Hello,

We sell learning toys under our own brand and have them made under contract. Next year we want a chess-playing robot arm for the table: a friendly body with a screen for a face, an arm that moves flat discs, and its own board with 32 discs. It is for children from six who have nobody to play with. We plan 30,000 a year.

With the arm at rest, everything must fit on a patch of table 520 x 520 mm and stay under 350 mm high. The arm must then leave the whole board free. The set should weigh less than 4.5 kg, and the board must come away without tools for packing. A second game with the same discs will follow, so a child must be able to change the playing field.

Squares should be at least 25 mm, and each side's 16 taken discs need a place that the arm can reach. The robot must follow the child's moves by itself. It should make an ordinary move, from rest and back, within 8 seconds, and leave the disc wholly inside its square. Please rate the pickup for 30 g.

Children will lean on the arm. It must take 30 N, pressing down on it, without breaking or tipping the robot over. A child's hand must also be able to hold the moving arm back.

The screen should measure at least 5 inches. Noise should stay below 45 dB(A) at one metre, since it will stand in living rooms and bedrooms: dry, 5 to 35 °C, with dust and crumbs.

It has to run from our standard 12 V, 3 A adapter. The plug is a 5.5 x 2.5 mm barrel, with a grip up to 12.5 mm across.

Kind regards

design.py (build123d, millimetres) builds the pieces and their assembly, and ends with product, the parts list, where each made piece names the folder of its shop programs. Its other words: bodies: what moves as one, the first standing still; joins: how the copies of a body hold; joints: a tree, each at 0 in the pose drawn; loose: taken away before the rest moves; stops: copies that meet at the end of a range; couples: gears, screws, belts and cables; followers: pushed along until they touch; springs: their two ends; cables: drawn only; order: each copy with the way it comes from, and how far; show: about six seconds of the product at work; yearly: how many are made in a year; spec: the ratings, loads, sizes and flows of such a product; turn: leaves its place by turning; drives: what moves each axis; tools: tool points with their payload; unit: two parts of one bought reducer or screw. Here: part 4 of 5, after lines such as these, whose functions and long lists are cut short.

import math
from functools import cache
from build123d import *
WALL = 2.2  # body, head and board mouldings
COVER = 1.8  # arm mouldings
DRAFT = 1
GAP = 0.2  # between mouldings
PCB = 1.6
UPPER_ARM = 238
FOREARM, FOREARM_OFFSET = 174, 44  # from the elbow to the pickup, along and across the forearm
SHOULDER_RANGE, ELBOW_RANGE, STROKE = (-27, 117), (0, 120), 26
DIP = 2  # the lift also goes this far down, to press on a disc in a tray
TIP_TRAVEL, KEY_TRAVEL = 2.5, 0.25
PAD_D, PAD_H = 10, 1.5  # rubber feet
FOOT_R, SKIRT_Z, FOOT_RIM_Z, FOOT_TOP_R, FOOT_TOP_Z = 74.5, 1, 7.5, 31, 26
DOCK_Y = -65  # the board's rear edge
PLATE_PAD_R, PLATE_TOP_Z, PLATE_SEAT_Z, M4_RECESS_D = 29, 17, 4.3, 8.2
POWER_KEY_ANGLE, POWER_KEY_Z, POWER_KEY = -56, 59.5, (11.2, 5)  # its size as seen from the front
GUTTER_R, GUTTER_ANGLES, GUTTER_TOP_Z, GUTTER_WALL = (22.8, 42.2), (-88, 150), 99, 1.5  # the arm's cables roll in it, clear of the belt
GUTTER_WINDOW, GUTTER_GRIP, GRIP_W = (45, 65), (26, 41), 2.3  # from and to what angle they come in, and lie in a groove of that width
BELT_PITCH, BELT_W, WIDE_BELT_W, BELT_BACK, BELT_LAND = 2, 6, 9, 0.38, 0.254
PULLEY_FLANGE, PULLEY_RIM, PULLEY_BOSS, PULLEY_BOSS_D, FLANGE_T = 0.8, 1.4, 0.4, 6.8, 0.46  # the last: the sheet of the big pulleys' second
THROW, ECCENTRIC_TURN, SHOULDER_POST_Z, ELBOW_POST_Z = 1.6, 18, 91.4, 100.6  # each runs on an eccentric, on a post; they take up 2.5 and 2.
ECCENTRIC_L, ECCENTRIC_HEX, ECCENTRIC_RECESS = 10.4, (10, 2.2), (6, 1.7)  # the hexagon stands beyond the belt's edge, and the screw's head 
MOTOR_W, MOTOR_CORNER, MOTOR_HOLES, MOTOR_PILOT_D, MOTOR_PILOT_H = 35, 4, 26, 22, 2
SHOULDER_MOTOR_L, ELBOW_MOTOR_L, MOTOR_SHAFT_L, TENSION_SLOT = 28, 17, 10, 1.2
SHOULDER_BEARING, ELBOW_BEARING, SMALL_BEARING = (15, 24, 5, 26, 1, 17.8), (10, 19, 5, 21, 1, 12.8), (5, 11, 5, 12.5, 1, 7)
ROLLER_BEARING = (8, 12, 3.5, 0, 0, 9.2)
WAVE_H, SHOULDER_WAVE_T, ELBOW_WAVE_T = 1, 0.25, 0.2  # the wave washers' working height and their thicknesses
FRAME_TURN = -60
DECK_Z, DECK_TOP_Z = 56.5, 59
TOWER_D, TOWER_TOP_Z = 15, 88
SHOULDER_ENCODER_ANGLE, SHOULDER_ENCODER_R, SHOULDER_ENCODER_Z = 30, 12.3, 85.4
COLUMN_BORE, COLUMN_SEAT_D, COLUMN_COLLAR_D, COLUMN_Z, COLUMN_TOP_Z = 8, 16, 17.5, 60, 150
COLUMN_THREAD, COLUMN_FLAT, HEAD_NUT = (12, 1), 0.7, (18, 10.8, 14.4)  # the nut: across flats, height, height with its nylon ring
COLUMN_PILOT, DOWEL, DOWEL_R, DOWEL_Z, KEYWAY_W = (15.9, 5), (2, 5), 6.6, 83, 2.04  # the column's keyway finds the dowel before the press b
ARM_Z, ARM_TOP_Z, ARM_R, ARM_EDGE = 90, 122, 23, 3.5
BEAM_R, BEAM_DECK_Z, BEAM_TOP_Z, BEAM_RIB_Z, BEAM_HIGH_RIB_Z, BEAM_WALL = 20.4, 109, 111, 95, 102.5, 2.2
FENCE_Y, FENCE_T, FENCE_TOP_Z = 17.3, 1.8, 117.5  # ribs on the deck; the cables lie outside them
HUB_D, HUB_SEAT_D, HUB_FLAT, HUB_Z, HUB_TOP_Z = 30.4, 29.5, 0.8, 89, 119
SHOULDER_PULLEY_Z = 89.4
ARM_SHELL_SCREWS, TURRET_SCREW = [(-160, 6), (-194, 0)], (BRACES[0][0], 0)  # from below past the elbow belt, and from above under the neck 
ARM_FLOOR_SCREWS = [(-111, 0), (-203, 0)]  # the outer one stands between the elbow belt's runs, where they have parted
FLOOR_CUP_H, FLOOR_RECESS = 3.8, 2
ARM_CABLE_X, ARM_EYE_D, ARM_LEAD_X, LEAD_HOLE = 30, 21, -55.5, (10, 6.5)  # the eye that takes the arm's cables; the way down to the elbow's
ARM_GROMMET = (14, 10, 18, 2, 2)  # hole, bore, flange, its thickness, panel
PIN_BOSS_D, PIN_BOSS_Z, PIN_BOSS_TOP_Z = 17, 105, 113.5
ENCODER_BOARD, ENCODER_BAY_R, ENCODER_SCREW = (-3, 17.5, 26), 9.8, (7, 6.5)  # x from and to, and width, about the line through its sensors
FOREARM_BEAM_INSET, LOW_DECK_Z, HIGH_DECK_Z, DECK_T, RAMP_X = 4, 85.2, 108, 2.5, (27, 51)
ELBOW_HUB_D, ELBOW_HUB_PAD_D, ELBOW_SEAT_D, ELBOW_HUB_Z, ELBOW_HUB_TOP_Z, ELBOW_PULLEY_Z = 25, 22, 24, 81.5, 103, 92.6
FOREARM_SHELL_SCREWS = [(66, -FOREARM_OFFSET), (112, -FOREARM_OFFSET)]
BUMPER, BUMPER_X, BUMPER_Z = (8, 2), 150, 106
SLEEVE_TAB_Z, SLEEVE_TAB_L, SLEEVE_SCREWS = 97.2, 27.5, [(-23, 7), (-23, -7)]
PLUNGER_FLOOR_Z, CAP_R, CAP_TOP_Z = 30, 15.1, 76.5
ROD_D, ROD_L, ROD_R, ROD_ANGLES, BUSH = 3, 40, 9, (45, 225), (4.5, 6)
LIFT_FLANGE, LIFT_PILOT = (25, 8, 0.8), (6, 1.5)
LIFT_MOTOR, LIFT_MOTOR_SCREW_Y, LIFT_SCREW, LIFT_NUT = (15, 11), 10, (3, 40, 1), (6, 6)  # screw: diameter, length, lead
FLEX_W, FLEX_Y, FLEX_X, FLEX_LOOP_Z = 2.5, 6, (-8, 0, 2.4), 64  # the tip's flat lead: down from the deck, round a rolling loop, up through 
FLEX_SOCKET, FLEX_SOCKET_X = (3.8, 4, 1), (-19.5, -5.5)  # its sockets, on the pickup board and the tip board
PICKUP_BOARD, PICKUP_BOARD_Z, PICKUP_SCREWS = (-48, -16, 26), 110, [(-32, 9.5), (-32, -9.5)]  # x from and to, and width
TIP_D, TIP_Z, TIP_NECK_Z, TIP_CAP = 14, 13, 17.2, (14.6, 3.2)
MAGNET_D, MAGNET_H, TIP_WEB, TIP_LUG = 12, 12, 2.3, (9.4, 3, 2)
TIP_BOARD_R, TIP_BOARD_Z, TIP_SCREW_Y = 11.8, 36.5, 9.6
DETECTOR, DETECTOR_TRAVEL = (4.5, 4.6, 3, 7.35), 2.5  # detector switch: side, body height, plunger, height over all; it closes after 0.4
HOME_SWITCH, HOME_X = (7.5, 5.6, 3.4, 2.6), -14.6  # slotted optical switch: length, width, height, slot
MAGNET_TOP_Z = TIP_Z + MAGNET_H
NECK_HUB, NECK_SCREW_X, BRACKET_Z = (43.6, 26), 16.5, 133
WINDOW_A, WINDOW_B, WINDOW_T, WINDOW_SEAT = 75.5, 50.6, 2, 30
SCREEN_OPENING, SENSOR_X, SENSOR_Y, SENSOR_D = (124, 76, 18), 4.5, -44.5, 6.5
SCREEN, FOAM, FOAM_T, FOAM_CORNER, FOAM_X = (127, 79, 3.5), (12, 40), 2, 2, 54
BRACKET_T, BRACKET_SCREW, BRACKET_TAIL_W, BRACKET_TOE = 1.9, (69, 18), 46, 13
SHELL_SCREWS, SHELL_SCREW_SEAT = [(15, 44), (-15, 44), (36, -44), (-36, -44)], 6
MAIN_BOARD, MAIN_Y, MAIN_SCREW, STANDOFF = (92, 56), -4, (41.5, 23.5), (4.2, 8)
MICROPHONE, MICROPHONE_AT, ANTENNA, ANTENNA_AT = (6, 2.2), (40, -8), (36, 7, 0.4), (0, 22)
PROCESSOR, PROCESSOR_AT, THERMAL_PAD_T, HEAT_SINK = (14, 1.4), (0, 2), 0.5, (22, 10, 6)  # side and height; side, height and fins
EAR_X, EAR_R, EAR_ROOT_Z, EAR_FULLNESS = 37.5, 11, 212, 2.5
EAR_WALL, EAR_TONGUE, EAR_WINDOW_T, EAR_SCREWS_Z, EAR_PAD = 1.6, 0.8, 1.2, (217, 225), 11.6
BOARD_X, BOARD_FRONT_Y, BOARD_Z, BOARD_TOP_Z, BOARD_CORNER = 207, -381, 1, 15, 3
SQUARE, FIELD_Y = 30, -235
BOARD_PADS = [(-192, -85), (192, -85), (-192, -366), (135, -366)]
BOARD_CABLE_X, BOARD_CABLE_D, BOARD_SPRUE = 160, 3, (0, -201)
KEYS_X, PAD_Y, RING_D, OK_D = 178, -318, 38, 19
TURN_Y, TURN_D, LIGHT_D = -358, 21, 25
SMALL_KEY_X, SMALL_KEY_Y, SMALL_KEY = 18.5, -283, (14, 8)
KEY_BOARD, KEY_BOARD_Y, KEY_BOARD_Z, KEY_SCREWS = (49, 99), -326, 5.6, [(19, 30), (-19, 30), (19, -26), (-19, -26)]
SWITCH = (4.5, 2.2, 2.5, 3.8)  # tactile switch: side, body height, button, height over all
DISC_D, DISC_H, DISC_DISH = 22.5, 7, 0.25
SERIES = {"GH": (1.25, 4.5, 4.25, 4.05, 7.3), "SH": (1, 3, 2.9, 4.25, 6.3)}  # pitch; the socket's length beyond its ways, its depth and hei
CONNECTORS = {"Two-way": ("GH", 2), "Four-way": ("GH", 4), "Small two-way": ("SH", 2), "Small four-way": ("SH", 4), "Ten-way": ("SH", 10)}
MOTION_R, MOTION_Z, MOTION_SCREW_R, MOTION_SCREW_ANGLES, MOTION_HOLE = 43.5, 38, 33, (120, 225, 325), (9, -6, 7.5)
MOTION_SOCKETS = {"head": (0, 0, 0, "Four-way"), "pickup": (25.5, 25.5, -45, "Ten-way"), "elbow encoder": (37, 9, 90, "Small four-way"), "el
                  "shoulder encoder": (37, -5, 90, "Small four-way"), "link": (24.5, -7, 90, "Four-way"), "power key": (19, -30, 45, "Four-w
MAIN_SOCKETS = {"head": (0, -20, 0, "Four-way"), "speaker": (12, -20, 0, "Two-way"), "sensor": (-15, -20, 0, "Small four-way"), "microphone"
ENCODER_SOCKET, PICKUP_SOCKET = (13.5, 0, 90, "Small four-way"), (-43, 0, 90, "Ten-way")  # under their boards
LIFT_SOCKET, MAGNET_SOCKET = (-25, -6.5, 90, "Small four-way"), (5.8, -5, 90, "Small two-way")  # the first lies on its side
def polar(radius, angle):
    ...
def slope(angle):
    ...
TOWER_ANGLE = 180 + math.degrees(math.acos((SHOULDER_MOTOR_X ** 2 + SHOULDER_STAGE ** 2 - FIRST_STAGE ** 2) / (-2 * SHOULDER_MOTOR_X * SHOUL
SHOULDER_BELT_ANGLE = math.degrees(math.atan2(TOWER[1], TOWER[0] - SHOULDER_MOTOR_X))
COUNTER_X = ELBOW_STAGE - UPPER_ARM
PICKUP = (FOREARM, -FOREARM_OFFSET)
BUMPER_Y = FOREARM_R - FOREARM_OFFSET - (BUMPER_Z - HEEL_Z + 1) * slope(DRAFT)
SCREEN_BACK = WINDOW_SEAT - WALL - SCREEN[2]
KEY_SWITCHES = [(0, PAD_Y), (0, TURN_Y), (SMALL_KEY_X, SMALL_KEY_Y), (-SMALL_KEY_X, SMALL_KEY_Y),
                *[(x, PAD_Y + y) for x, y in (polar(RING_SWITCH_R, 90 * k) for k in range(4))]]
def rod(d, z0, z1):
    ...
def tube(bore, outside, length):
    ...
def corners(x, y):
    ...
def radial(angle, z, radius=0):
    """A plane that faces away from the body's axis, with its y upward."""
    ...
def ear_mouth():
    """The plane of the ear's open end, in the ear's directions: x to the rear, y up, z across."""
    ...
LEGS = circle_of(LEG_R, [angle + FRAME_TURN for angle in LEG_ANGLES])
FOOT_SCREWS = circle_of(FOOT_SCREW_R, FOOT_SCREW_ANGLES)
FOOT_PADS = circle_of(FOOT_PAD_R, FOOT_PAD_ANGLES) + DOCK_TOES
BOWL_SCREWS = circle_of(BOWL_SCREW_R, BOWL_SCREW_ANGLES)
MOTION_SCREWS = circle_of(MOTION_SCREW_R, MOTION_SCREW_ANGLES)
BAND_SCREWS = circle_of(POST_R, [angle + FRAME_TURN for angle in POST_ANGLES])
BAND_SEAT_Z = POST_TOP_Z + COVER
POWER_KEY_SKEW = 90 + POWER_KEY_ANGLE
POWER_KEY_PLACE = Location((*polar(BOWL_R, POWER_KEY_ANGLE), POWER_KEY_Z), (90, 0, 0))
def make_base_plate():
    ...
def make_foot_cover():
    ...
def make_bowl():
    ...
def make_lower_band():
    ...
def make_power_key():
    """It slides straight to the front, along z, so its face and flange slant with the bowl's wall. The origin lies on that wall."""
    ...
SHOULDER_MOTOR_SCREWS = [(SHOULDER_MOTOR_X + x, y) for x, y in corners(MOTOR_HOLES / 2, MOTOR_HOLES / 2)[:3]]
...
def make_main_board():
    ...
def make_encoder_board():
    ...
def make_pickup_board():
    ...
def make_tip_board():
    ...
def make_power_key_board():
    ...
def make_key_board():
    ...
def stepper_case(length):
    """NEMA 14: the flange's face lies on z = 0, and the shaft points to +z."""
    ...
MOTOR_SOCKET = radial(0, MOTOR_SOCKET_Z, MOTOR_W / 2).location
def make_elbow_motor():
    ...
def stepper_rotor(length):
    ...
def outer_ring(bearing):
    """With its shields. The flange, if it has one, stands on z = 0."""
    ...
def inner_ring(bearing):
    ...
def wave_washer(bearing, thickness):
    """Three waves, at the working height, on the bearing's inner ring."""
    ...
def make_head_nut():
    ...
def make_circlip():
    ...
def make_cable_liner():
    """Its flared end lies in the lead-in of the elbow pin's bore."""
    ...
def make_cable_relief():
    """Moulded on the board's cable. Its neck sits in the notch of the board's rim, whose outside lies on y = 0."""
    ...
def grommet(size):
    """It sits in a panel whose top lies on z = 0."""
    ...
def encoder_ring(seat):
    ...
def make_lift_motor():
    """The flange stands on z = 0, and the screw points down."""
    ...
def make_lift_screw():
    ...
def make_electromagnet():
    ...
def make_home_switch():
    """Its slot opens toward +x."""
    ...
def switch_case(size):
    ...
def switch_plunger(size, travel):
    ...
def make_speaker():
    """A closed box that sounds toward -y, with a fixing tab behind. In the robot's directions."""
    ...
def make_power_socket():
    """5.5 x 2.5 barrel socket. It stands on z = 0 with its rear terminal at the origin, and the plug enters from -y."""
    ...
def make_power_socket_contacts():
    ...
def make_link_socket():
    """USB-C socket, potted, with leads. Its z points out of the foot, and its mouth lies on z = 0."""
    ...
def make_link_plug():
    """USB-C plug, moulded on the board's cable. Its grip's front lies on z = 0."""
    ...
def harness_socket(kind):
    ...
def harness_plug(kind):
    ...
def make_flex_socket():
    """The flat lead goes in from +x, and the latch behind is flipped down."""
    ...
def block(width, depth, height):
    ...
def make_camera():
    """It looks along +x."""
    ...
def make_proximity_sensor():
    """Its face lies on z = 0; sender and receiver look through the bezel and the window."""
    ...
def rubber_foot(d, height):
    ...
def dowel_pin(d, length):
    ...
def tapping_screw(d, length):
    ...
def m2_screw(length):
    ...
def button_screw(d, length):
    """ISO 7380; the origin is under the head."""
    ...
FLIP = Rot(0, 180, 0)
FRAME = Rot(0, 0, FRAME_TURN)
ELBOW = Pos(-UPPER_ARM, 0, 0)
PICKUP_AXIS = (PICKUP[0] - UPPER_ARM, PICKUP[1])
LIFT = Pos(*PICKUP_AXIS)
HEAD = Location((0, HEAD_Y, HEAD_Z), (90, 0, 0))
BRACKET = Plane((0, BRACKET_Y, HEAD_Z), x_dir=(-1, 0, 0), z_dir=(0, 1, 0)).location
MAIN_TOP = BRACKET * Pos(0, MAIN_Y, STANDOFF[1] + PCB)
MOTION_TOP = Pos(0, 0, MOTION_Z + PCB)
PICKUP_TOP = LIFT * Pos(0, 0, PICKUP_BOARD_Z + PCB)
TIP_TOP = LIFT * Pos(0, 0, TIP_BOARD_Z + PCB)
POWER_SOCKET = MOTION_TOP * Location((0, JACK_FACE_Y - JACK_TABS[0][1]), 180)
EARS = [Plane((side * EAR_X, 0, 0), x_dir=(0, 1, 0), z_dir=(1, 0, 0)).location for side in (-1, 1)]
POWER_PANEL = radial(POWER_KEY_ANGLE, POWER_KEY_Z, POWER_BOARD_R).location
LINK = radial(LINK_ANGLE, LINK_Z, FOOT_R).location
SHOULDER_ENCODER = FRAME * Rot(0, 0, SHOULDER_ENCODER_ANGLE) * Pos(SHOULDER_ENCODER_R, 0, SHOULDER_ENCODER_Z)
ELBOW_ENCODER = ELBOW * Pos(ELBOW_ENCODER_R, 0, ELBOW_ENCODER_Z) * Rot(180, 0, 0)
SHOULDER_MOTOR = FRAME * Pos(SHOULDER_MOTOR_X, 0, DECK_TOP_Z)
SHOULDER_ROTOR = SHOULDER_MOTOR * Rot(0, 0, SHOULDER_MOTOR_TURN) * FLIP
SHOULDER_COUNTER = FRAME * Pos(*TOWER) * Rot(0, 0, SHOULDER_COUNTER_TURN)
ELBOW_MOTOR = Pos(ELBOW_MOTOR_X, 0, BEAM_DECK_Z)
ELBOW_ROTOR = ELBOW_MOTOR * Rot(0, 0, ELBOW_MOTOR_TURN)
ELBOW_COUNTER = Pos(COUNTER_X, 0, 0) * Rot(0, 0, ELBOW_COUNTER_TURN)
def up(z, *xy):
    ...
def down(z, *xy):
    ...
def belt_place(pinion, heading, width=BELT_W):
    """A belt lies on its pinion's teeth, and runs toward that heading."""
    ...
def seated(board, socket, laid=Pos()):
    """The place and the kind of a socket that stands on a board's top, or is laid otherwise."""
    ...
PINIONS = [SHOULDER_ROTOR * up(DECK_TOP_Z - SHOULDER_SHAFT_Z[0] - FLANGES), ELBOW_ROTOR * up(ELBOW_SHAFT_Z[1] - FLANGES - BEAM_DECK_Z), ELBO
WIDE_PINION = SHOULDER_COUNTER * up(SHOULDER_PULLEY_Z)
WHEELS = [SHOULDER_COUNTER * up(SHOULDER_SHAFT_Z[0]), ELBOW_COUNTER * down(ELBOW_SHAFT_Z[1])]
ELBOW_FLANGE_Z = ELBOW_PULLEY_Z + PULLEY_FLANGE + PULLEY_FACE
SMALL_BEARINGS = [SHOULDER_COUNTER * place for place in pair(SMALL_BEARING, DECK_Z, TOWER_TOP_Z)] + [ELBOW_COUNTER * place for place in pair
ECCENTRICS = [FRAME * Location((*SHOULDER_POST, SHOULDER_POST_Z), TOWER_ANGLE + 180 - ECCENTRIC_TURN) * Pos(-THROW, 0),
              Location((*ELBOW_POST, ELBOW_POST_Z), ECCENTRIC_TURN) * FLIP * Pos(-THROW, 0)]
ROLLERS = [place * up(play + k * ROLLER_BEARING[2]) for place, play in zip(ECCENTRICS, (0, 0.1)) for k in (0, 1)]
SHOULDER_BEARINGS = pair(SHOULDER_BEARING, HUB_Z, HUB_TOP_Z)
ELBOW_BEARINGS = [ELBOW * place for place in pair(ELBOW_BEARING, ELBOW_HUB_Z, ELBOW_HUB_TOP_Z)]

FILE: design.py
SWITCHES = [up(KEY_BOARD_Z + PCB, KEYS_X + x, y) for x, y in KEY_SWITCHES] + [POWER_PANEL]
TIP_SWITCH = LIFT * down(TIP_BOARD_Z) * Rot(0, 0, 90)
HARNESS = {**{("Motion", name): seated(MOTION_TOP, socket) for name, socket in MOTION_SOCKETS.items()},
           **{("Main", name): seated(MAIN_TOP, socket) for name, socket in MAIN_SOCKETS.items()},
           ("Shoulder", "encoder"): seated(SHOULDER_ENCODER, ENCODER_SOCKET, FLIP), ("Elbow", "encoder"): seated(ELBOW_ENCODER, ENCODER_SOCKET, FLIP),
           ("Pickup", "pickup"): seated(PICKUP_TOP * up(-PCB), PICKUP_SOCKET, FLIP), ("Tip", "magnet"): seated(TIP_TOP, MAGNET_SOCKET)}
LIFT_PLUG = seated(PICKUP_TOP, LIFT_SOCKET, Pos(0, SERIES["SH"][3] / 2, SERIES["SH"][2] / 2) * Rot(90, 0, 0))
ELBOW_PLUG = (ELBOW_MOTOR * MOTOR_SOCKET, "Four-way")
FLEX_SOCKETS = [board * Pos(x, FLEX_Y) for board, x in zip((PICKUP_TOP, TIP_TOP), FLEX_SOCKET_X)]
SQUARES = [((file - 3.5) * SQUARE, FIELD_Y + (rank - 3.5) * SQUARE) for rank in (6, 7, 0, 1) for file in range(8)]  # the dark discs' first


def connectors(kind, shapes):
    return [place * shapes[kind] for place, other in HARNESS.values() if other == kind]


if __name__ == "__main__":
    st29 = {length: tapping_screw(2.9, length) for length in (9.5, 13, 19)}
    st22 = {length: tapping_screw(2.2, length) for length in (6.5, 9.5)}
    m2 = {length: m2_screw(length) for length in (3, 5)}
    m3 = {length: button_screw(3, length) for length in (6, 8, 14)}
    m4, pad = button_screw(4, 20), rubber_foot(PAD_D, PAD_H)
    pinion, wheel, eccentric, encoder_board = make_pinion(), make_wheel(), make_eccentric(), make_encoder_board()
    outer = {bearing: outer_ring(bearing) for bearing in (SHOULDER_BEARING, ELBOW_BEARING, SMALL_BEARING, ROLLER_BEARING)}
    inner = {bearing: inner_ring(bearing) for bearing in outer}
    sockets, plugs = [{kind: shape(kind) for kind in CONNECTORS} for shape in (harness_socket, harness_plug)]
    switch_body, switch_button, small_key, flex_socket = switch_case(SWITCH), switch_plunger(SWITCH, KEY_TRAVEL), make_small_key(), make_flex_socket()
    guide_rod, bush, standoff = dowel_pin(ROD_D, ROD_L), tube(ROD_D + 0.04, *BUSH), tube(3, *STANDOFF)
    ear_right, ear_left, ear_window, camera, foam = make_ear_right(), make_ear_left(), make_ear_window(), make_camera(), make_screen_foam()
    disc_base, disc_core, disc_cap = make_disc_base(), make_disc_core(), make_disc_cap()
    tab_x = EAR_X + EAR_PAD + BRACKET_T

    assembly = Compound(children=[
        Pos() * make_base_plate(),  # Base plate-1
        *[up(PAD_H, *p) * pad for p in FOOT_PADS],  # Rubber foot
        Pos() * make_foot_cover(),  # Foot cover-1
        *[down(PLATE_SEAT_Z, *p) * st29[13] for p in FOOT_SCREWS],  # Foot screw
        LINK * make_link_socket(),  # Link socket-1
        Pos() * make_bowl(),  # Bowl-1
        *[up(FOOT_TOP_Z + WALL, *p) * st29[9.5] for p in BOWL_SCREWS],  # Bowl screw
        up(MOTION_Z) * make_motion_board(),  # Motion board-1
        *[MOTION_TOP * Pos(*p) * st29[9.5] for p in MOTION_SCREWS],  # Motion board screw
        POWER_SOCKET * make_power_socket(),  # Power socket-1
        POWER_SOCKET * make_power_socket_contacts(),  # Power socket contacts-1
        *connectors("Two-way", sockets),  # Two-way socket
        *connectors("Four-way", sockets),  # Four-way socket
        *connectors("Small two-way", sockets),  # Small two-way socket
        *connectors("Small four-way", sockets),  # Small four-way socket
        *connectors("Ten-way", sockets),  # Ten-way socket
        *connectors("Two-way", plugs),  # Two-way plug
        *connectors("Four-way", plugs),  # Four-way plug
        *connectors("Small two-way", plugs),  # Small two-way plug
        *connectors("Small four-way", plugs),  # Small four-way plug
        *connectors("Ten-way", plugs),  # Ten-way plug
        POWER_PANEL * up(-PCB) * make_power_key_board(),  # Power key board-1
        POWER_KEY_PLACE * make_power_key(),  # Power key-1
        *[place * switch_body for place in SWITCHES],  # Switch
        *[place * switch_button for place in SWITCHES],  # Switch button
        FRAME * make_body_frame(),  # Body frame-1
        *[down(PLATE_SEAT_Z, *p) * m4 for p in LEGS],  # Leg screw
        Pos() * make_column(),  # Column-1
        radial(90, DOWEL_Z, DOWEL_R).location * dowel_pin(*DOWEL),  # Column dowel-1
        Pos() * make_speaker(),  # Speaker-1
        *[FRAME * up(SPEAKER_TAB_Z[1], *p) * m3[6] for p in SPEAKER_SCREWS],  # Speaker screw
        Pos() * make_lower_band(),  # Lower band-1
        *[up(BAND_SEAT_Z, *p) * m3[8] for p in BAND_SCREWS],  # Band screw

        SHOULDER_MOTOR * FLIP * stepper_case(SHOULDER_MOTOR_L),  # Shoulder motor-1
        SHOULDER_ROTOR * stepper_rotor(SHOULDER_MOTOR_L),  # Shoulder rotor-1
        *[FRAME * down(DECK_Z, *p) * m3[6] for p in SHOULDER_MOTOR_SCREWS],  # Shoulder motor screw
        SHOULDER_COUNTER * up(SHOULDER_SHAFT_Z[0]) * make_shoulder_countershaft(),  # Shoulder countershaft-1
        *[place * pinion for place in PINIONS],  # Pinion
        WIDE_PINION * make_wide_pinion(),  # Wide pinion-1
        *[place * wheel for place in WHEELS],  # Wheel
        *[place * outer[SMALL_BEARING] for place in SMALL_BEARINGS],  # Countershaft bearing
        *[place * inner[SMALL_BEARING] for place in SMALL_BEARINGS],  # Countershaft bearing ring
        belt_place(PINIONS[0], FRAME_TURN + SHOULDER_BELT_ANGLE) * make_shoulder_motor_belt(),  # Shoulder motor belt-1
        belt_place(WIDE_PINION, FRAME_TURN + TOWER_ANGLE + 180, WIDE_BELT_W) * make_shoulder_belt(),  # Shoulder belt-1
        *[place * eccentric for place in ECCENTRICS],  # Eccentric
        *[place * up(ECCENTRIC_L - ECCENTRIC_RECESS[1], THROW, 0) * m3[14] for place in ECCENTRICS],  # Eccentric screw
        *[place * outer[ROLLER_BEARING] for place in ROLLERS],  # Roller
        *[place * inner[ROLLER_BEARING] for place in ROLLERS],  # Roller ring
        up(SHOULDER_PULLEY_Z) * make_shoulder_pulley(),  # Shoulder pulley-1
        up(HUB_SHOULDER_Z - FLANGE_T) * make_shoulder_flange(),  # Shoulder flange-1
        up(HUB_Z) * encoder_ring(HUB_SEAT_D),  # Shoulder magnet-1
        *[place * encoder_board for place in (SHOULDER_ENCODER, ELBOW_ENCODER)],  # Encoder board
        *[place * up(PCB, ENCODER_SCREW[0], side * ENCODER_SCREW[1]) * m2[5] for place in (SHOULDER_ENCODER, ELBOW_ENCODER) for side in (1, -1)],  # Encoder screw
        *[place * outer[SHOULDER_BEARING] for place in SHOULDER_BEARINGS],  # Shoulder bearing
        *[place * inner[SHOULDER_BEARING] for place in SHOULDER_BEARINGS],  # Shoulder bearing ring
        up(COLUMN_SHOULDER_Z - WAVE_H) * wave_washer(SHOULDER_BEARING, SHOULDER_WAVE_T),  # Shoulder wave washer-1
        up(COLUMN_SHOULDER_Z) * make_head_spacer(),  # Head spacer-1

        Pos() * make_upper_arm_beam(),  # Upper arm beam-1
        Pos() * make_upper_arm_shell(),  # Upper arm shell-1
        *[down(BEAM_DECK_Z, *p) * st29[9.5] for p in ARM_SHELL_SCREWS],  # Arm shell screw
        up(ARM_TOP_Z - FLOOR_RECESS, *TURRET_SCREW) * m3[8],  # Turret screw-1
        Pos() * make_upper_arm_floor(),  # Upper arm floor-1
        *[down(ARM_Z + FLOOR_RECESS, *p) * m3[8] for p in ARM_FLOOR_SCREWS],  # Arm floor screw
        ELBOW_MOTOR * make_elbow_motor(),  # Elbow motor-1
        ELBOW_PLUG[0] * plugs[ELBOW_PLUG[1]],  # Elbow motor plug-1
        ELBOW_ROTOR * stepper_rotor(ELBOW_MOTOR_L),  # Elbow rotor-1
        *[up(BEAM_TOP_Z, *p) * m3[6] for p in ELBOW_MOTOR_SCREWS],  # Elbow motor screw
        ELBOW_COUNTER * up(ELBOW_SHAFT_Z[0]) * make_elbow_countershaft(),  # Elbow countershaft-1
        belt_place(PINIONS[1], 180) * make_elbow_motor_belt(),  # Elbow motor belt-1
        belt_place(PINIONS[2], 180) * make_elbow_belt(),  # Elbow belt-1
        up(BEAM_TOP_Z, ARM_CABLE_X, 0) * grommet(ARM_GROMMET),  # Arm grommet-1
        ELBOW * make_elbow_pin(),  # Elbow pin-1
        ELBOW * make_cable_liner(),  # Cable liner bush-1
        *[place * outer[ELBOW_BEARING] for place in ELBOW_BEARINGS],  # Elbow bearing
        *[place * inner[ELBOW_BEARING] for place in ELBOW_BEARINGS],  # Elbow bearing ring
        ELBOW * up(PIN_BOSS_Z - WAVE_H) * wave_washer(ELBOW_BEARING, ELBOW_WAVE_T),  # Elbow wave washer-1
        ELBOW * up(CIRCLIP_Z) * make_circlip(),  # Elbow circlip-1
        ELBOW * up(ELBOW_PULLEY_Z) * make_elbow_pulley(),  # Elbow pulley-1
        ELBOW * up(ELBOW_FLANGE_Z) * make_elbow_flange(),  # Elbow flange-1
        ELBOW * up(ELBOW_FLANGE_Z + FLANGE_T) * encoder_ring(ELBOW_SEAT_D),  # Elbow magnet-1

        ELBOW * make_forearm_beam(),  # Forearm beam-1
        ELBOW * make_forearm_shell(),  # Forearm shell-1
        *[ELBOW * down(HIGH_DECK_Z - DECK_T, *p) * st29[9.5] for p in FOREARM_SHELL_SCREWS],  # Forearm shell screw
        ELBOW * make_forearm_floor(),  # Forearm floor-1
        *[ELBOW * down(z + FLOOR_RECESS, *p) * m3[8] for p, z in FOREARM_POSTS],  # Forearm floor screw
        ELBOW * up(BUMPER_Z, BUMPER_X, BUMPER_Y) * Rot(90 + DRAFT, 0, 0) * rubber_foot(*BUMPER),  # Bumper-1
        LIFT * up(HIGH_DECK_Z) * make_lift_motor(),  # Lift motor-1
        LIFT * up(HIGH_DECK_Z) * make_lift_screw(),  # Lift screw-1
        *[LIFT * up(HIGH_DECK_Z + LIFT_FLANGE[2], *p) * m2[3] for p in LIFT_MOTOR_SCREWS],  # Lift motor screw
        *[LIFT * up(HIGH_DECK_Z - ROD_L, *p) * guide_rod for p in RODS],  # Guide rod
        LIFT * up(PICKUP_BOARD_Z) * make_pickup_board(),  # Pickup board-1
        PICKUP_TOP * Pos(HOME_X, 0) * make_home_switch(),  # Home switch-1
        LIFT_PLUG[0] * sockets[LIFT_PLUG[1]],  # Lift motor socket-1
        LIFT_PLUG[0] * plugs[LIFT_PLUG[1]],  # Lift motor plug-1
        *[place * flex_socket for place in FLEX_SOCKETS],  # Flex socket
        *[PICKUP_TOP * Pos(*p) * m2[5] for p in PICKUP_SCREWS],  # Pickup board screw
        LIFT * make_upper_sleeve(),  # Upper sleeve-1
        *[LIFT * down(SLEEVE_TAB_Z - WALL, *p) * m3[8] for p in SLEEVE_SCREWS],  # Sleeve screw
        LIFT * make_lower_sleeve(),  # Lower sleeve-1
        LIFT * make_plunger_cap(),  # Plunger cap-1
        LIFT * up(CAP_TOP_Z - LIFT_NUT[1]) * tube(LIFT_SCREW[0] + 0.05, *LIFT_NUT),  # Lift nut-1
        *[LIFT * up(CAP_TOP_Z - BUSH[1], *p) * bush for p in RODS],  # Guide bush
        LIFT * up(TIP_BOARD_Z) * make_tip_board(),  # Tip board-1
        *[TIP_TOP * Pos(0, side * TIP_SCREW_Y) * st22[6.5] for side in (1, -1)],  # Tip board screw
        TIP_SWITCH * switch_case(DETECTOR),  # Detector switch-1
        TIP_SWITCH * switch_plunger(DETECTOR, DETECTOR_TRAVEL),  # Detector plunger-1
        LIFT * up(TIP_WEB_Z) * make_tip_spring(),  # Tip spring-1
        LIFT * make_tip(),  # Tip-1
        LIFT * up(MAGNET_TOP_Z - MAGNET_H) * make_electromagnet(),  # Electromagnet-1
        LIFT * up(TIP_WEB_Z) * m3[6],  # Magnet screw-1
        LIFT * up(TIP_Z) * make_tip_cap(),  # Tip cap-1

        Pos() * make_neck_ring(),  # Neck ring-1
        Pos() * make_neck_cap(),  # Neck cap-1
        *[up(BRACKET_Z + BRACKET_T, *p) * st29[9.5] for p in NECK_SCREWS],  # Neck screw
        BRACKET * make_head_bracket(),  # Head bracket-1
        up(BRACKET_Z + BRACKET_T) * make_head_nut(),  # Head nut-1
        *[BRACKET * Pos(*p) * standoff for p in MAIN_SCREWS],  # Standoff
        MAIN_TOP * up(-PCB) * make_main_board(),  # Main board-1
        *[MAIN_TOP * Pos(*p) * m3[6] for p in corners(*MAIN_SCREW)],  # Main board screw
        MAIN_TOP * Pos(*PROCESSOR_AT) * block(PROCESSOR[0], *PROCESSOR),  # Processor-1
        MAIN_TOP * up(PROCESSOR[1], *PROCESSOR_AT) * block(PROCESSOR[0], PROCESSOR[0], THERMAL_PAD_T),  # Thermal pad-1
        MAIN_TOP * up(PROCESSOR[1] + THERMAL_PAD_T, *PROCESSOR_AT) * make_heat_sink(),  # Heat sink-1
        *[place * ear_right for place in EARS],  # Right ear half
        *[place * ear_left for place in EARS],  # Left ear half
        *[place * CAMERA_PLACE * camera for place in EARS],  # Camera
        *[place * ear_mouth().location * ear_window for place in EARS],  # Ear window
        *[Location((side * tab_x, y, z), (0, side * 90, 0)) * st29[19] for side in (-1, 1) for y, z in EAR_SCREWS],  # Ear screw
        HEAD * make_bezel(),  # Bezel-1
        *[BRACKET * up(BRACKET_T, *p) * st22[6.5] for p in corners(*BRACKET_SCREW)],  # Bezel screw
        HEAD * up(SCREEN_BACK) * block(*SCREEN),  # Screen-1
        *[HEAD * up(SCREEN_BACK - FOAM_T, side * FOAM_X, 0) * foam for side in (1, -1)],  # Screen foam
        HEAD * up(WINDOW_SEAT - WALL, 0, SENSOR_Y) * make_proximity_sensor(),  # Proximity sensor-1
        HEAD * up(WINDOW_SEAT) * make_face_window(),  # Face window-1
        HEAD * make_head_shell(),  # Head shell-1
        *[HEAD * down(SHELL_SCREW_SEAT - WALL, *p) * st29[9.5] for p in SHELL_SCREWS],  # Head screw
        HEAD * up(SHELL_BACK, *MICROPHONE_AT) * rod(MICROPHONE[0], 0, MICROPHONE[1]),  # Microphone-1
        HEAD * up(SHELL_BACK, *ANTENNA_AT) * block(*ANTENNA),  # Antenna-1

        Pos() * make_board_base(),  # Board base-1
        *[up(PAD_H, *p) * pad for p in BOARD_PADS],  # Rubber foot
        up(PLAY_Z) * make_playing_plate(),  # Playing plate-1
        Pos(KEYS_X, PAD_Y) * make_ok_key(),  # OK key-1
        Pos(KEYS_X, PAD_Y) * make_direction_ring(),  # Direction ring-1
        Pos(KEYS_X, TURN_Y) * make_turn_key(),  # Turn key-1
        Pos(KEYS_X, TURN_Y) * make_light_ring(),  # Light ring-1
        *[Pos(KEYS_X + side * SMALL_KEY_X, SMALL_KEY_Y) * small_key for side in (1, -1)],  # Small key
        up(KEY_BOARD_Z, KEYS_X, KEY_BOARD_Y) * make_key_board(),  # Key board-1
        Pos(KEYS_X, KEY_BOARD_Y) * make_key_cover(),  # Key cover-1

        *[down(KEY_COVER_SEAT_Z, *p) * st22[9.5] for p in KEY_COVER_SCREWS],  # Key cover screw
        up(BOARD_Z, BOARD_CABLE_X, DOCK_Y) * make_cable_relief(),  # Cable relief-1
        LINK * up(GAP) * make_link_plug(),  # Link plug-1
        *[up(BOARD_TOP_Z, *p) * disc_base for p in SQUARES[:16]],  # Dark disc base
        *[up(BOARD_TOP_Z, *p) * disc_base for p in SQUARES[16:]],  # White disc base
        *[up(BOARD_TOP_Z + CORE_Z, *p) * disc_core for p in SQUARES],  # Disc core
        *[up(BOARD_TOP_Z, *p) * disc_cap for p in SQUARES[:16]],  # Dark disc cap
        *[up(BOARD_TOP_Z, *p) * disc_cap for p in SQUARES[16:]],  # White disc cap
    ])


# The product

WHITE, BLACK, GRAPHITE, LIGHT_GREY, IVORY = "white plastic", "black plastic", "#5a5c62 plastic", "#dcdcda plastic", "#e8e0c8 plastic"
ABOVE, BELOW, FRONT, REAR = [0, 0, 1], [0, 0, -1], [0, -1, 0], [0, 1, 0]
MOVE, PAWN = ((0.5 * SQUARE, FIELD_Y + 2.5 * SQUARE), (0.5 * SQUARE, FIELD_Y + 0.5 * SQUARE)), 5


def copies(name, *numbers):
    """Copies of a piece by their numbers; a range stands for all of its numbers."""
    return [f"{name}-{n}" for item in numbers for n in (item if isinstance(item, range) else [item])]


def every(name, count):
    return copies(name, range(1, count + 1))


def one(*names):
    return [f"{name}-1" for name in names]


def made(name, material, finish, **more):
    return {name: {"folder": name.lower().replace(" ", "_"), "material": material, "finish": finish, **more}}


def bought(names, what, material=None, finish=None, grams=None, **more):
    facts = {key: value for key, value in (("material", material), ("finish", finish), ("grams", grams)) if value}
    return {name: {"bought": what, **facts, **more} for name in names.split(", ")}


def thread(d, z0, z1, places=((0, 0),), male=False, pitch=None):
    return [{"male": male, "d": d, "pitch": pitch or {2: 0.4, 3: 0.5, 4: 0.7}[d], "from": [x, y, z0], "to": [x, y, z1]} for x, y in places]


def joined(firsts, seconds, how):
    """Each of the first copies to its own second one, or all of them to a single one."""
    return [[first, second, how] for first, second in zip(firsts, [seconds] * len(firsts) if isinstance(seconds, str) else seconds)]


def put(names, way, travel, **more):
    return {"put": [names] if isinstance(names, str) else names, "from": list(way), "travel": travel, **more}


def group(name, first, *steps):
    return {"group": name, "steps": [{"put": [first] if isinstance(first, str) else first}, *steps]}


def hinge(name, on, moves, at, way=1, **more):
    return {"name": name, "type": "hinge", "on": on, "moves": moves, "at": list(at), "axis": [0, 0, way], **more}


def slide(name, on, at, axis, travel, start=0, **more):
    return {"name": name, "type": "slide", "on": on, "moves": name, "at": list(at), "axis": list(axis), "range": [start, travel], **more}


def cable(d, colour, *legs, shift=(0, 0, 0)):
    """Each leg is a body and points on it; a point may carry the cable's direction after its three coordinates."""
    stops = [(body, Vector(point[:3]) + shift, point[3:]) for body, *points in legs for point in points]
    through = []
    for k, (body, at, way) in enumerate(stops):
        chords = [(b[1] - a[1]).normalized() for a, b in zip(stops[max(k - 1, 0):k + 1], stops[max(k - 1, 0) + 1:k + 2])]
        through.append([body, list(at), list((Vector(way) if way else sum(chords, Vector())).normalized())])
    return {"d": d, "finish": f"{colour} rubber", "through": through}


def plug_end(seat, way=1):
    """Where a cable leaves (1) or enters (-1) its plug."""
    place, kind = seat
    return (*(place * up(SERIES[CONNECTORS[kind][0]][-1])).position, *(place.z_axis.direction * way))


def harness(part, board, *names):
    """The sockets or the plugs of one board: those named, or all."""
    kinds = [kind for _, kind in HARNESS.values()]
    return [f"{kinds[k]} {part}-{kinds[:k + 1].count(kinds[k])}" for k, (owner, name) in enumerate(HARNESS) if owner == board and (name in names or not names)]


def on_forearm(*points):
    return [(u - UPPER_ARM, v, *rest) for u, v, *rest in points]


def on_pickup(*points):
    return [(PICKUP_AXIS[0] + u, PICKUP_AXIS[1] + v, *rest) for u, v, *rest in points]


def arm_loop(socket, window, z, eye, *way_up):
    """A cable's way from the motion board to the upper arm's eye: up through the gutter's window at that angle, and at height z through the grip,
    along the outer wall, round the rolling loop and back along the inner wall."""
    outer, inner = GUTTER_R[1] - GUTTER_WALL - GRIP_W / 2, GUTTER_R[0] + GUTTER_WALL + GRIP_W / 2
    level = [(*polar(outer, angle), z, *polar(1, angle - 90), 0) for angle in (GUTTER_WINDOW[0] - 1, GUTTER_GRIP[0], 0, LOOP_ANGLE / 2, LOOP_ANGLE)]
    apex = Vector((outer + inner) / 2, (inner - outer) / 2).rotate(Axis.Z, LOOP_ANGLE)
    return (("body", plug_end(HARNESS["Motion", socket]), *way_up, (*polar(outer, window), SHOULDER_ENCODER_Z - 3, *ABOVE), *level, (apex.X, apex.Y, z, *polar(-1, LOOP_ANGLE), 0)),
            ("upper arm", *[(*polar(inner, angle), z, *polar(1, angle + 90), 0) for angle in (LOOP_ANGLE, 0.6 * LOOP_ANGLE)],
             (ARM_CABLE_X + eye[0], eye[1], BEAM_DECK_Z - 3, *ABOVE), (ARM_CABLE_X + eye[0], eye[1], BEAM_TOP_Z + 1, *ABOVE)))


def reach(x, y):
    """The angles of shoulder and elbow that put the pickup over that point."""
    link, span = math.hypot(*PICKUP), math.hypot(x, y)
    at_shoulder = math.acos((UPPER_ARM ** 2 + span ** 2 - link ** 2) / (2 * UPPER_ARM * span))
    at_elbow = math.acos((UPPER_ARM ** 2 + link ** 2 - span ** 2) / (2 * UPPER_ARM * link))
    return {"shoulder": math.degrees(math.atan2(y, x) - at_shoulder) + 180, "elbow": math.degrees(at_elbow - math.atan2(FOREARM_OFFSET, FOREARM))}


def carried():
    """The upright axis and the angle of the one turn by which the forearm takes the disc from square to square."""
    (a, b), (first, last) = [Vector(p) for p in MOVE], [reach(*p) for p in MOVE]
    turn = last["shoulder"] - first["shoulder"] - last["elbow"] + first["elbow"]
    return (a + b) / 2 + (b - a).rotate(Axis.Z, 90) / (2 * slope(turn / 2)), turn


KEY_NAMES = ["ok key", "turn key", "right key", "left key"]
KEY_CAPS = ["OK key-1", "Turn key-1", "Small key-1", "Small key-2"]
DISC_BASES, DISC_CAPS = every("Dark disc base", 16) + every("White disc base", 16), every("Dark disc cap", 16) + every("White disc cap", 16)
INWARD, OUTWARD = [*polar(-1, POWER_KEY_ANGLE), 0], [*polar(1, POWER_KEY_ANGLE), 0]
MOTOR_THREADS = thread(3, 0, -4.5, corners(MOTOR_HOLES / 2, MOTOR_HOLES / 2))
SHOULDER_STEPPER, ELBOW_STEPPER = "NEMA stepper motor 14, 35 x 28, knurled D shaft 5 x 10, 0.12 N m, 1 A", "NEMA stepper motor 14, 35 x 17, knurled D shaft 5 x 10, with a JST GH socket, 0.06 N m, 0.6 A"
LIFT_UNIT, TACTILE = "lead screw stepper motor 15 mm, screw 3 x 40, lead 1, with nut, 5 N, 0.3 A", "tactile switch 4.5 x 4.5 x 3.8, surface mount, 3 N"
BARREL, FEELER = "DC barrel socket 5.5 x 2.5, for boards, 24 V 5 A", "detector switch 4.5 x 4.5 x 7.35, surface mount, closes at 0.4, travel 2.5, 0.3 N"
CORES = ((1, "red"), (-1, "black"))
PICK = BOARD_TOP_Z + DISC_H - DISC_DISH - TIP_Z
ROOF = ARM_TOP_Z - COVER
TROUGH_Y, TROUGH_Z, OVER_RIBS = FENCE_Y + FENCE_T / 2 + 1.25, BEAM_TOP_Z + 1.3, (FENCE_TOP_Z + ROOF) / 2
FLEX_MOUTH = Pos(FLEX_SOCKET[0] / 2, 0, FLEX_SOCKET[2] / 2)
LOOP_ANGLE = -52  # where the arm's cables turn back in the gutter, with the shoulder at 0
ROLLER_NAMES = ["shoulder roller", "second shoulder roller", "elbow roller", "second elbow roller"]
FOOT_FEET, BOARD_FEET = every("Rubber foot", len(FOOT_PADS)), copies("Rubber foot", range(len(FOOT_PADS) + 1, len(FOOT_PADS + BOARD_PADS) + 1))
OWNERS = {"Motion": "Motion board-1", "Main": "Main board-1", "Shoulder": "Encoder board-1", "Elbow": "Encoder board-2", "Pickup": "Pickup board-1", "Tip": "Tip board-1"}

product = {
    "name": "Board game robot",
    "yearly": 30000,
    "pieces": {
        **made("Base plate", "cast iron", "black paint"),
        **made("Foot cover", "ABS", GRAPHITE),
        **made("Bowl", "ABS", GRAPHITE),
        **made("Lower band", "ABS", WHITE),
        **made("Power key", "PC", "#e6d24a plastic"),
        **made("Body frame", "aluminium A380", "aluminium"),
        **made("Column", "free-cutting steel 11SMnPb30", "blackened steel", threads=thread(COLUMN_THREAD[0], COLUMN_TOP_Z, BRACKET_Z, male=True, pitch=COLUMN_THREAD[1])),
        **made("Head spacer", "aluminium 6061-T6", "aluminium"),
        **made("Shoulder countershaft", "stainless steel 303", "steel"),
        **made("Elbow countershaft", "stainless steel 303", "steel"),
        **made("Pinion", "acetal (POM)", WHITE),
        **made("Wide pinion", "acetal (POM)", WHITE),
        **made("Wheel", "acetal (POM)", WHITE),
        **made("Eccentric", "zinc", "zinc"),
        **made("Shoulder pulley", "acetal (POM)", WHITE),
        **made("Elbow pulley", "acetal (POM)", WHITE),
        **made("Shoulder flange", "aluminium 5052-H32", "aluminium"),
        **made("Elbow flange", "aluminium 5052-H32", "aluminium"),
        **made("Upper arm beam", "aluminium A380", "aluminium"),
        **made("Upper arm shell", "ABS", WHITE),
        **made("Upper arm floor", "ABS", WHITE),
        **made("Elbow pin", "free-cutting steel 11SMnPb30", "blackened steel"),
        **made("Forearm beam", "aluminium A380", "aluminium"),
        **made("Forearm shell", "ABS", WHITE),
        **made("Forearm floor", "ABS", WHITE),
        **made("Upper sleeve", "ABS", BLACK),
        **made("Lower sleeve", "ABS", BLACK),
        **made("Plunger cap", "ABS", BLACK),
        **made("Tip", "acetal (POM)", BLACK),
        **made("Tip cap", "silicone", "black rubber"),
        **made("Tip spring", "stainless steel 304", "steel"),
        **made("Neck ring", "ABS", BLACK),
        **made("Neck cap", "ABS", WHITE),
        **made("Head bracket", "galvanised steel DX51D", "zinc steel"),
        **made("Heat sink", "aluminium 6063-T6", "aluminium"),
        **made("Right ear half", "ABS", WHITE),
        **made("Left ear half", "ABS", WHITE),
        **made("Ear window", "PC", "#24201a plastic"),  # smoked: dark from outside, but the camera sees through it
        **made("Bezel", "ABS", BLACK),
        **made("Screen foam", "foam", "black"),
        **made("Face window", "acrylic", "#1c1c20 clear"),
        **made("Head shell", "ABS", WHITE),
        **made("Board base", "ABS", LIGHT_GREY),
        **made("Playing plate", "ABS", LIGHT_GREY),
        **made("OK key", "ABS", LIGHT_GREY),
        **made("Direction ring", "ABS", LIGHT_GREY),
        **made("Turn key", "ABS", LIGHT_GREY),
        **made("Small key", "ABS", LIGHT_GREY),
        **made("Light ring", "PC", WHITE),
        **made("Key cover", "ABS", LIGHT_GREY),
        **made("Dark disc base", "ABS", "#38383b plastic", folder="disc_base"),
        **made("White disc base", "ABS", WHITE, folder="disc_base"),
        **made("Dark disc cap", "ABS", "#38383b plastic", folder="disc_cap"),
        **made("White disc cap", "ABS", WHITE, folder="disc_cap"),
        **made("Disc core", "steel DC01", "zinc steel"),
        **{name: entry for board in ("Motion", "Main", "Encoder", "Pickup", "Tip", "Power key", "Key") for name, entry in made(f"{board} board", "FR4", "green").items()},

        **bought("Shoulder motor", SHOULDER_STEPPER, "laminated steel", "black paint", 126, threads=MOTOR_THREADS),
        **bought("Shoulder rotor", SHOULDER_STEPPER, "stainless steel 303", "steel", 4),
        **bought("Elbow motor", ELBOW_STEPPER, "laminated steel", "black paint", 77, threads=MOTOR_THREADS),
        **bought("Elbow rotor", ELBOW_STEPPER, "stainless steel 303", "steel", 3),
        **bought("Lift motor", LIFT_UNIT, "steel", "zinc steel", 9),
        **bought("Lift screw", LIFT_UNIT, "stainless steel 303", "steel", 2.6),
        **bought("Lift nut", LIFT_UNIT, "brass", "brass", 1),
        **bought("Shoulder bearing, Shoulder bearing ring", "flanged ball bearing F6802ZZ, 15 x 24 x 5", "bearing steel 100Cr6", "steel", 4),
        **bought("Elbow bearing, Elbow bearing ring", "flanged ball bearing F6800ZZ, 10 x 19 x 5", "bearing steel 100Cr6", "steel", 3),
        **bought("Countershaft bearing, Countershaft bearing ring", "flanged ball bearing F685ZZ, 5 x 11 x 5", "bearing steel 100Cr6", "steel", 1.1),
        **bought("Roller, Roller ring", "ball bearing MR128ZZ, 8 x 12 x 3.5", "bearing steel 100Cr6", "steel", 0.5),
        **bought("Shoulder wave washer", "wave spring washer 17.8 x 15.2 x 0.25, 25 N", "spring steel", "steel", 0.13, flexible=True),
        **bought("Elbow wave washer", "wave spring washer 12.8 x 10.2 x 0.2, 15 N", "spring steel", "steel", 0.07, flexible=True),
        **bought("Head nut", "ISO10511 M12x1"),
        **bought("Elbow circlip", "shaft circlip DIN 471 10 x 1, groove 9.6 x 1.1", "spring steel", "blackened spring steel", 0.4),
        **bought("Shoulder motor belt, Elbow motor belt", "timing belt GT2, 2 mm pitch, 6 wide, endless, 158 long, 79 teeth", "rubber", "black rubber", 1.2, flexible=True),
        **bought("Shoulder belt", "timing belt GT2, 2 mm pitch, 9 wide, endless, 154 long, 77 teeth", "rubber", "black rubber", 1.8, flexible=True),
        **bought("Elbow belt", "timing belt GT2, 2 mm pitch, 6 wide, endless, 280 long, 140 teeth", "rubber", "black rubber", 2.1, flexible=True),
        **bought("Shoulder magnet", "ring magnet 34 x 29.5 x 2.7, magnetised across, bonded neodymium", "neodymium", "black", 3.6),
        **bought("Elbow magnet", "ring magnet 28.4 x 24 x 2.7, magnetised across, bonded neodymium", "neodymium", "black", 3),
        **bought("Arm grommet", "rubber grommet for a 14 mm hole, 14 x 10, 2 mm panel", "rubber", "black rubber", flexible=True),
        **bought("Cable liner bush", "PTFE tube 8 x 7.2, 37.5 long, flared at one end", "PTFE", WHITE),
        **bought("Guide rod", "hardened dowel pin 3 m6 x 40, steel, ISO 8734", "bearing steel 100Cr6", "steel", 2.2),
        **bought("Column dowel", "ISO2338 2x5"),
        **bought("Guide bush", "steel-backed PTFE bush 3 x 4.5 x 6", "steel", "zinc steel", 0.4),
        **bought("Electromagnet", "holding electromagnet 12 x 12, 12 V 2 W, 10 N", "steel", "nickel", 8, threads=thread(3, MAGNET_H, MAGNET_H - 5.5)),
        **bought("Home switch", "slotted optical switch, side looking, slot 2.6, 3.3 V", "pc", BLACK, 0.2),
        **bought("Switch", TACTILE, "pa6", BLACK, 0.1),
        **bought("Switch button", TACTILE, "pom", "grey plastic", 0.02),
        **bought("Detector switch", FEELER, "pa6", BLACK, 0.12),
        **bought("Detector plunger", FEELER, "pom", "grey plastic", 0.04),
        **bought("Speaker", "boxed loudspeaker 28 x 20 x 10, 4 ohm, 3 W", "abs", BLACK, 9),
        **bought("Power socket", BARREL, "pbt", BLACK, 1.2),
        **bought("Power socket contacts", BARREL, "brass, nickel-plated", "nickel", 0.55),
        **bought("Link socket", "USB-C socket, potted, with leads, 3 A", "pbt", BLACK, 1.5),
        **bought("Link plug", "USB plug, USB-C, moulded on a 3 mm cable, 3 A", "pvc", WHITE, 3),
        **bought("Cable relief", "strain relief, moulded on the 3 mm cable", "pvc", WHITE, 0.3),
        **{name: entry for kind, (series, ways) in CONNECTORS.items() for part in ("socket", "plug")
           for name, entry in bought(f"{kind} {part}", f"JST {series} {part}, {ways} ways, {SERIES[series][0]} pitch, 1 A", "pa6", IVORY, 0.03 * ways + 0.05).items()},
        **bought("Elbow motor plug", "JST GH plug, 4 ways, 1.25 pitch, 1 A", "pa6", IVORY, 0.17),
        **bought("Lift motor plug", "JST SH plug, 4 ways, 1 pitch, 1 A", "pa6", IVORY, 0.17),
        **bought("Lift motor socket", "JST SH socket, side entry, 4 ways, 1 pitch, 1 A", "pa6", IVORY, 0.17),
        **bought("Flex socket", "FPC socket with a latch, 4 ways, 0.5 pitch, 0.5 A", "lcp", BLACK, 0.03),
        **bought("Processor", "four-core application processor with 1 GB in its package, BGA 14 x 14, 2 W", "epoxy", BLACK, 0.6),
        **bought("Thermal pad", "adhesive thermal pad 14 x 14 x 0.5, 3 W/mK", "silicone", "grey rubber", 0.3),
        **bought("Screen", "5.5 inch LCD module 127 x 79 x 3.5, MIPI, 3.3 V, 1 W", "glass", BLACK, 68),
        **bought("Camera", "camera module 8.5 x 8.5, 5 megapixels, 120 degree lens, MIPI, 3.3 V, on a flat cable", "lcp", BLACK, 0.8),
        **bought("Proximity sensor", "infrared proximity sensor module, I2C, 3.3 V", "pc", "#3a3a40 plastic", 0.7),
        **bought("Microphone", "electret microphone capsule 6 x 2.2, with leads, -42 dB", "aluminium", "aluminium", 0.2),
        **bought("Antenna", "self-adhesive Wi-Fi antenna 36 x 7, on a 1.1 mm coaxial lead", "polyimide", BLACK, 0.3),
        **bought("Standoff", "STANDOFF M3x8"),
        **bought("Rubber foot", "FOOT 10x1.5", finish="black rubber"),
        **bought("Bumper", "FOOT 8x2", finish="white rubber"),
        # Machine screws are bought with a locking patch
        **bought("Leg screw", "ISO7380 M4x20"),
        **bought("Eccentric screw", "ISO7380 M3x14"),
        **bought("Band screw, Turret screw, Arm floor screw, Forearm floor screw, Sleeve screw", "ISO7380 M3x8"),
        **bought("Speaker screw, Shoulder motor screw, Elbow motor screw, Magnet screw, Main board screw", "ISO7380 M3x6"),
        **bought("Encoder screw, Pickup board screw", "ISO7045 M2x5"),
        **bought("Lift motor screw", "ISO7045 M2x3"),
        **bought("Ear screw", "TAPPING 2.9x19"),
        **bought("Foot screw", "TAPPING 2.9x13"),
        **bought("Bowl screw, Motion board screw, Arm shell screw, Forearm shell screw, Neck screw, Head screw", "TAPPING 2.9x9.5"),
        **bought("Key cover screw", "TAPPING 2.2x9.5"),
        **bought("Tip board screw, Bezel screw", "TAPPING 2.2x6.5"),
    },
    "bodies": {
        "body": one("Base plate", "Body frame"),
        "shoulder rotor": one("Shoulder rotor", "Pinion"),
        "shoulder countershaft": [*one("Shoulder countershaft", "Wheel", "Wide pinion"), *copies("Countershaft bearing ring", 1, 2)],
        "upper arm": [*one("Upper arm beam", "Upper arm shell", "Upper arm floor", "Turret screw", "Shoulder pulley", "Shoulder flange", "Shoulder magnet", "Elbow motor", "Elbow motor plug",
                           "Elbow motor belt", "Elbow belt", "Elbow pin", "Elbow wave washer", "Elbow circlip", "Arm grommet", "Cable liner bush"),
                      *every("Shoulder bearing", 2), *every("Arm shell screw", 2), *every("Arm floor screw", 2), *every("Elbow motor screw", 4), *copies("Countershaft bearing", 3, 4),
                      *every("Elbow bearing ring", 2), "Encoder board-2", *harness("socket", "Elbow"), *harness("plug", "Elbow"), *copies("Encoder screw", 3, 4),
                      "Eccentric-2", "Eccentric screw-2", *copies("Roller ring", 3, 4)],
        **{name: [f"Roller-{k}"] for k, name in enumerate(ROLLER_NAMES, 1)},
        "elbow rotor": ["Elbow rotor-1", "Pinion-2"],
        "elbow countershaft": ["Elbow countershaft-1", "Wheel-2", "Pinion-3", *copies("Countershaft bearing ring", 3, 4)],
        "forearm": [*one("Forearm beam", "Forearm shell", "Forearm floor", "Elbow pulley", "Elbow flange", "Elbow magnet", "Bumper", "Lift motor", "Lift motor socket", "Lift motor plug",
                         "Pickup board", "Flex socket", "Home switch", "Upper sleeve"), *harness("socket", "Pickup"), *harness("plug", "Pickup"),
                    *every("Elbow bearing", 2), *every("Forearm shell screw", 2), *every("Forearm floor screw", 3), *every("Lift motor screw", 2), *every("Guide rod", 2),
                    *every("Pickup board screw", 2), *every("Sleeve screw", 2)],
        "lift screw": one("Lift screw"),
        "lift": [*one("Lower sleeve", "Plunger cap", "Lift nut", "Tip board", "Tip spring", "Detector switch"), "Flex socket-2", *harness("socket", "Tip"), *harness("plug", "Tip"),
                 *every("Guide bush", 2), *every("Tip board screw", 2)],
        "tip": one("Tip", "Electromagnet", "Magnet screw", "Tip cap"),
        "tip switch": one("Detector plunger"),
        "power key": one("Power key"),
        "power switch": ["Switch button-9"],
        **{name: [cap, f"Switch button-{k}"] for k, (name, cap) in enumerate(zip(KEY_NAMES, KEY_CAPS), 1)},
        "direction ring": ["Direction ring-1", *copies("Switch button", range(5, 9))],
        "pawn": [f"{name}-{PAWN}" for name in ("Dark disc base", "Disc core", "Dark disc cap")],
    },
    "joins": [
        *joined(FOOT_FEET, "Base plate-1", "glue"),
        *joined(BOARD_FEET, "Board base-1", "glue"),
        *joined(one("Link socket", "Cable relief"), one("Foot cover", "Board base"), "glue"),
        ["Link plug-1", "Link socket-1", "press"],  # the plug is held by its own springs, and pulls out by hand
        *[join for name, board in OWNERS.items() for join in joined(harness("socket", name), board, "solder")],
        *[join for name in OWNERS for join in joined(harness("plug", name), harness("socket", name), "press")],  # they latch
        *joined(one("Lift motor plug", "Elbow motor plug"), one("Lift motor socket", "Elbow motor"), "press"),
        *joined(one("Power socket", "Processor"), one("Motion board", "Main board"), "solder"),
        *joined(one("Home switch", "Lift motor socket", "Flex socket"), "Pickup board-1", "solder"),
        *joined(["Detector switch-1", "Flex socket-2"], "Tip board-1", "solder"),
        *joined(every("Switch", 9), 8 * one("Key board") + one("Power key board"), "solder"),
        *joined(one("Column", "Column dowel") + copies("Countershaft bearing", 1, 2), "Body frame-1", "press"),
        *joined(every("Pinion", 3), one("Shoulder rotor", "Elbow rotor", "Elbow countershaft"), "press"),
        *joined(one("Wide pinion") + every("Wheel", 2), one("Shoulder countershaft", "Shoulder countershaft", "Elbow countershaft"), "press"),
        *joined(one("Shoulder pulley", "Elbow pin") + every("Shoulder bearing", 2) + copies("Countershaft bearing", 3, 4), "Upper arm beam-1", "press"),
        *joined(one("Elbow pulley") + every("Elbow bearing", 2) + every("Guide rod", 2), "Forearm beam-1", "press"),
        *joined(one("Shoulder magnet", "Elbow magnet", "Bumper"), one("Upper arm beam", "Forearm beam", "Forearm shell"), "glue"),
        *joined(one("Arm grommet", "Elbow circlip", "Plunger cap"), one("Upper arm beam", "Elbow pin", "Lower sleeve"), "snap"),
        ["Cable liner bush-1", "Elbow pin-1", "press"],
        *joined(one("Lift nut") + every("Guide bush", 2), "Plunger cap-1", "glue"),
        ["Tip cap-1", "Electromagnet-1", "glue"],
        *joined(every("Standoff", 4), "Head bracket-1", "press"),
        *joined(one("Processor", "Heat sink"), "Thermal pad-1", "glue"),
        *joined(every("Right ear half", 2), every("Left ear half", 2), "glue"),  # ears, light ring and discs are solvent-cemented
        *joined(2 * every("Ear window", 2), every("Right ear half", 2) + every("Left ear half", 2), "glue"),
        *joined(every("Screen foam", 2), "Screen-1", "glue"),
        *joined(one("Face window", "Proximity sensor"), "Bezel-1", "glue"),
        *joined(one("Microphone", "Antenna"), "Head shell-1", "glue"),
        ["Board base-1", "Base plate-1", "rests"],
        ["Playing plate-1", "Board base-1", "rests"],
        ["Light ring-1", "Board base-1", "glue"],
        *joined(KEY_CAPS + 4 * one("Direction ring"), every("Switch button", 8), "rests"),
        *joined(DISC_BASES, DISC_CAPS, "glue"),
        *joined([base for k, base in enumerate(DISC_BASES, 1) if k != PAWN], "Playing plate-1", "rests"),
    ],
    "joints": [
        hinge("shoulder", "body", "upper arm", (0, 0, (ARM_Z + ARM_TOP_Z) / 2), range=list(SHOULDER_RANGE), after={"lift": STROKE}),
        hinge("shoulder countershaft", "body", "shoulder countershaft", (SHOULDER_COUNTER * up(TOWER_TOP_Z)).position),
        hinge("shoulder rotor", "body", "shoulder rotor", SHOULDER_MOTOR.position),
        hinge("elbow", "upper arm", "forearm", (-UPPER_ARM, 0, ELBOW_PULLEY_Z), -1, range=list(ELBOW_RANGE), after={"lift": STROKE}),
        hinge("elbow countershaft", "upper arm", "elbow countershaft", (COUNTER_X, 0, BEAM_DECK_Z), -1),
        hinge("elbow rotor", "upper arm", "elbow rotor", ELBOW_MOTOR.position, -1),
        *[hinge(name, on, name, place.position) for name, on, place in zip(ROLLER_NAMES, ("body", "body", "upper arm", "upper arm"), ROLLERS)],
        slide("lift", "forearm", (*PICKUP_AXIS, CAP_TOP_Z), ABOVE, STROKE, -DIP),
        hinge("lift screw", "forearm", "lift screw", (*PICKUP_AXIS, HIGH_DECK_Z), -1),
        slide("tip", "lift", (*PICKUP_AXIS, PLUNGER_FLOOR_Z), ABOVE, TIP_TRAVEL),
        slide("tip switch", "lift", TIP_SWITCH.position, ABOVE, DETECTOR_TRAVEL),
        slide("power key", "body", POWER_KEY_PLACE.position, REAR, KEY_TRAVEL / polar(1, POWER_KEY_SKEW)[0]),
        slide("power switch", "body", POWER_PANEL.position, INWARD, KEY_TRAVEL),
        *[slide(name, "body", place.position, BELOW, KEY_TRAVEL) for name, place in zip(KEY_NAMES, SWITCHES)],
        slide("direction ring", "body", SWITCHES[0].position, BELOW, KEY_TRAVEL),  # it rocks onto one of its four switches at a time
        {"name": "pawn", "type": "turn-slide", "on": "body", "moves": "pawn", "at": [carried()[0].X, carried()[0].Y, BOARD_TOP_Z], "axis": ABOVE,
         "range": {"slide": [0, STROKE - PICK], "turn": sorted([0, carried()[1]])}, "loose": True},
    ],
    "stops": [
        {"joint": "lift", "at": -DIP, "between": one("Plunger cap", "Upper sleeve")},
        {"joint": "lift", "at": STROKE, "between": one("Plunger cap", "Forearm beam")},
        {"joint": "tip", "at": 0, "between": one("Tip", "Lower sleeve")},
        {"joint": "tip", "at": TIP_TRAVEL, "between": one("Tip", "Tip board")},
    ],
    "couples": [
        {"follows": "shoulder countershaft", "drive": "shoulder", "between": ["Wide pinion-1", "Shoulder pulley-1"], "belt": "Shoulder belt-1"},
        {"follows": "shoulder rotor", "drive": "shoulder countershaft", "between": ["Pinion-1", "Wheel-1"], "belt": "Shoulder motor belt-1"},
        {"follows": "elbow countershaft", "drive": "elbow", "between": ["Pinion-3", "Elbow pulley-1"], "belt": "Elbow belt-1"},
        {"follows": "elbow rotor", "drive": "elbow countershaft", "between": ["Pinion-2", "Wheel-2"], "belt": "Elbow motor belt-1"},
        {"follows": "lift screw", "drive": "lift", "ratio": 360 / LIFT_SCREW[2], "between": one("Lift screw", "Lift nut"), "unit": True},
    ],
    "followers": [
        {"joint": "tip switch", "between": one("Detector plunger", "Magnet screw"), "toward": -1},
        {"joint": "power switch", "between": ["Switch button-9", "Power key-1"], "toward": -1},
    ],
    "springs": [{"copy": "Tip spring-1", "from": ["tip", [*PICKUP_AXIS, TIP_WEB_Z]], "to": ["lift", [*PICKUP_AXIS, TIP_BOARD_Z]]}],
    "drives": [
        {"joint": "shoulder", "by": one("Shoulder motor", "Shoulder rotor"), "rated": 0.65, "peak": 1.3, "speed": 90, "brake": False},
        {"joint": "elbow", "by": one("Elbow motor", "Elbow rotor"), "rated": 0.24, "peak": 0.48, "speed": 120, "brake": False},
        {"joint": "lift", "by": one("Lift motor", "Lift screw"), "rated": 3, "peak": 5, "speed": 50, "brake": False},
    ],
    "tools": [{"on": "Tip cap-1", "at": [*PICKUP_AXIS, TIP_Z], "payload_kg": 0.03}],  # a disc weighs 8 g; through its roof the magnet pulls with 0.32 N
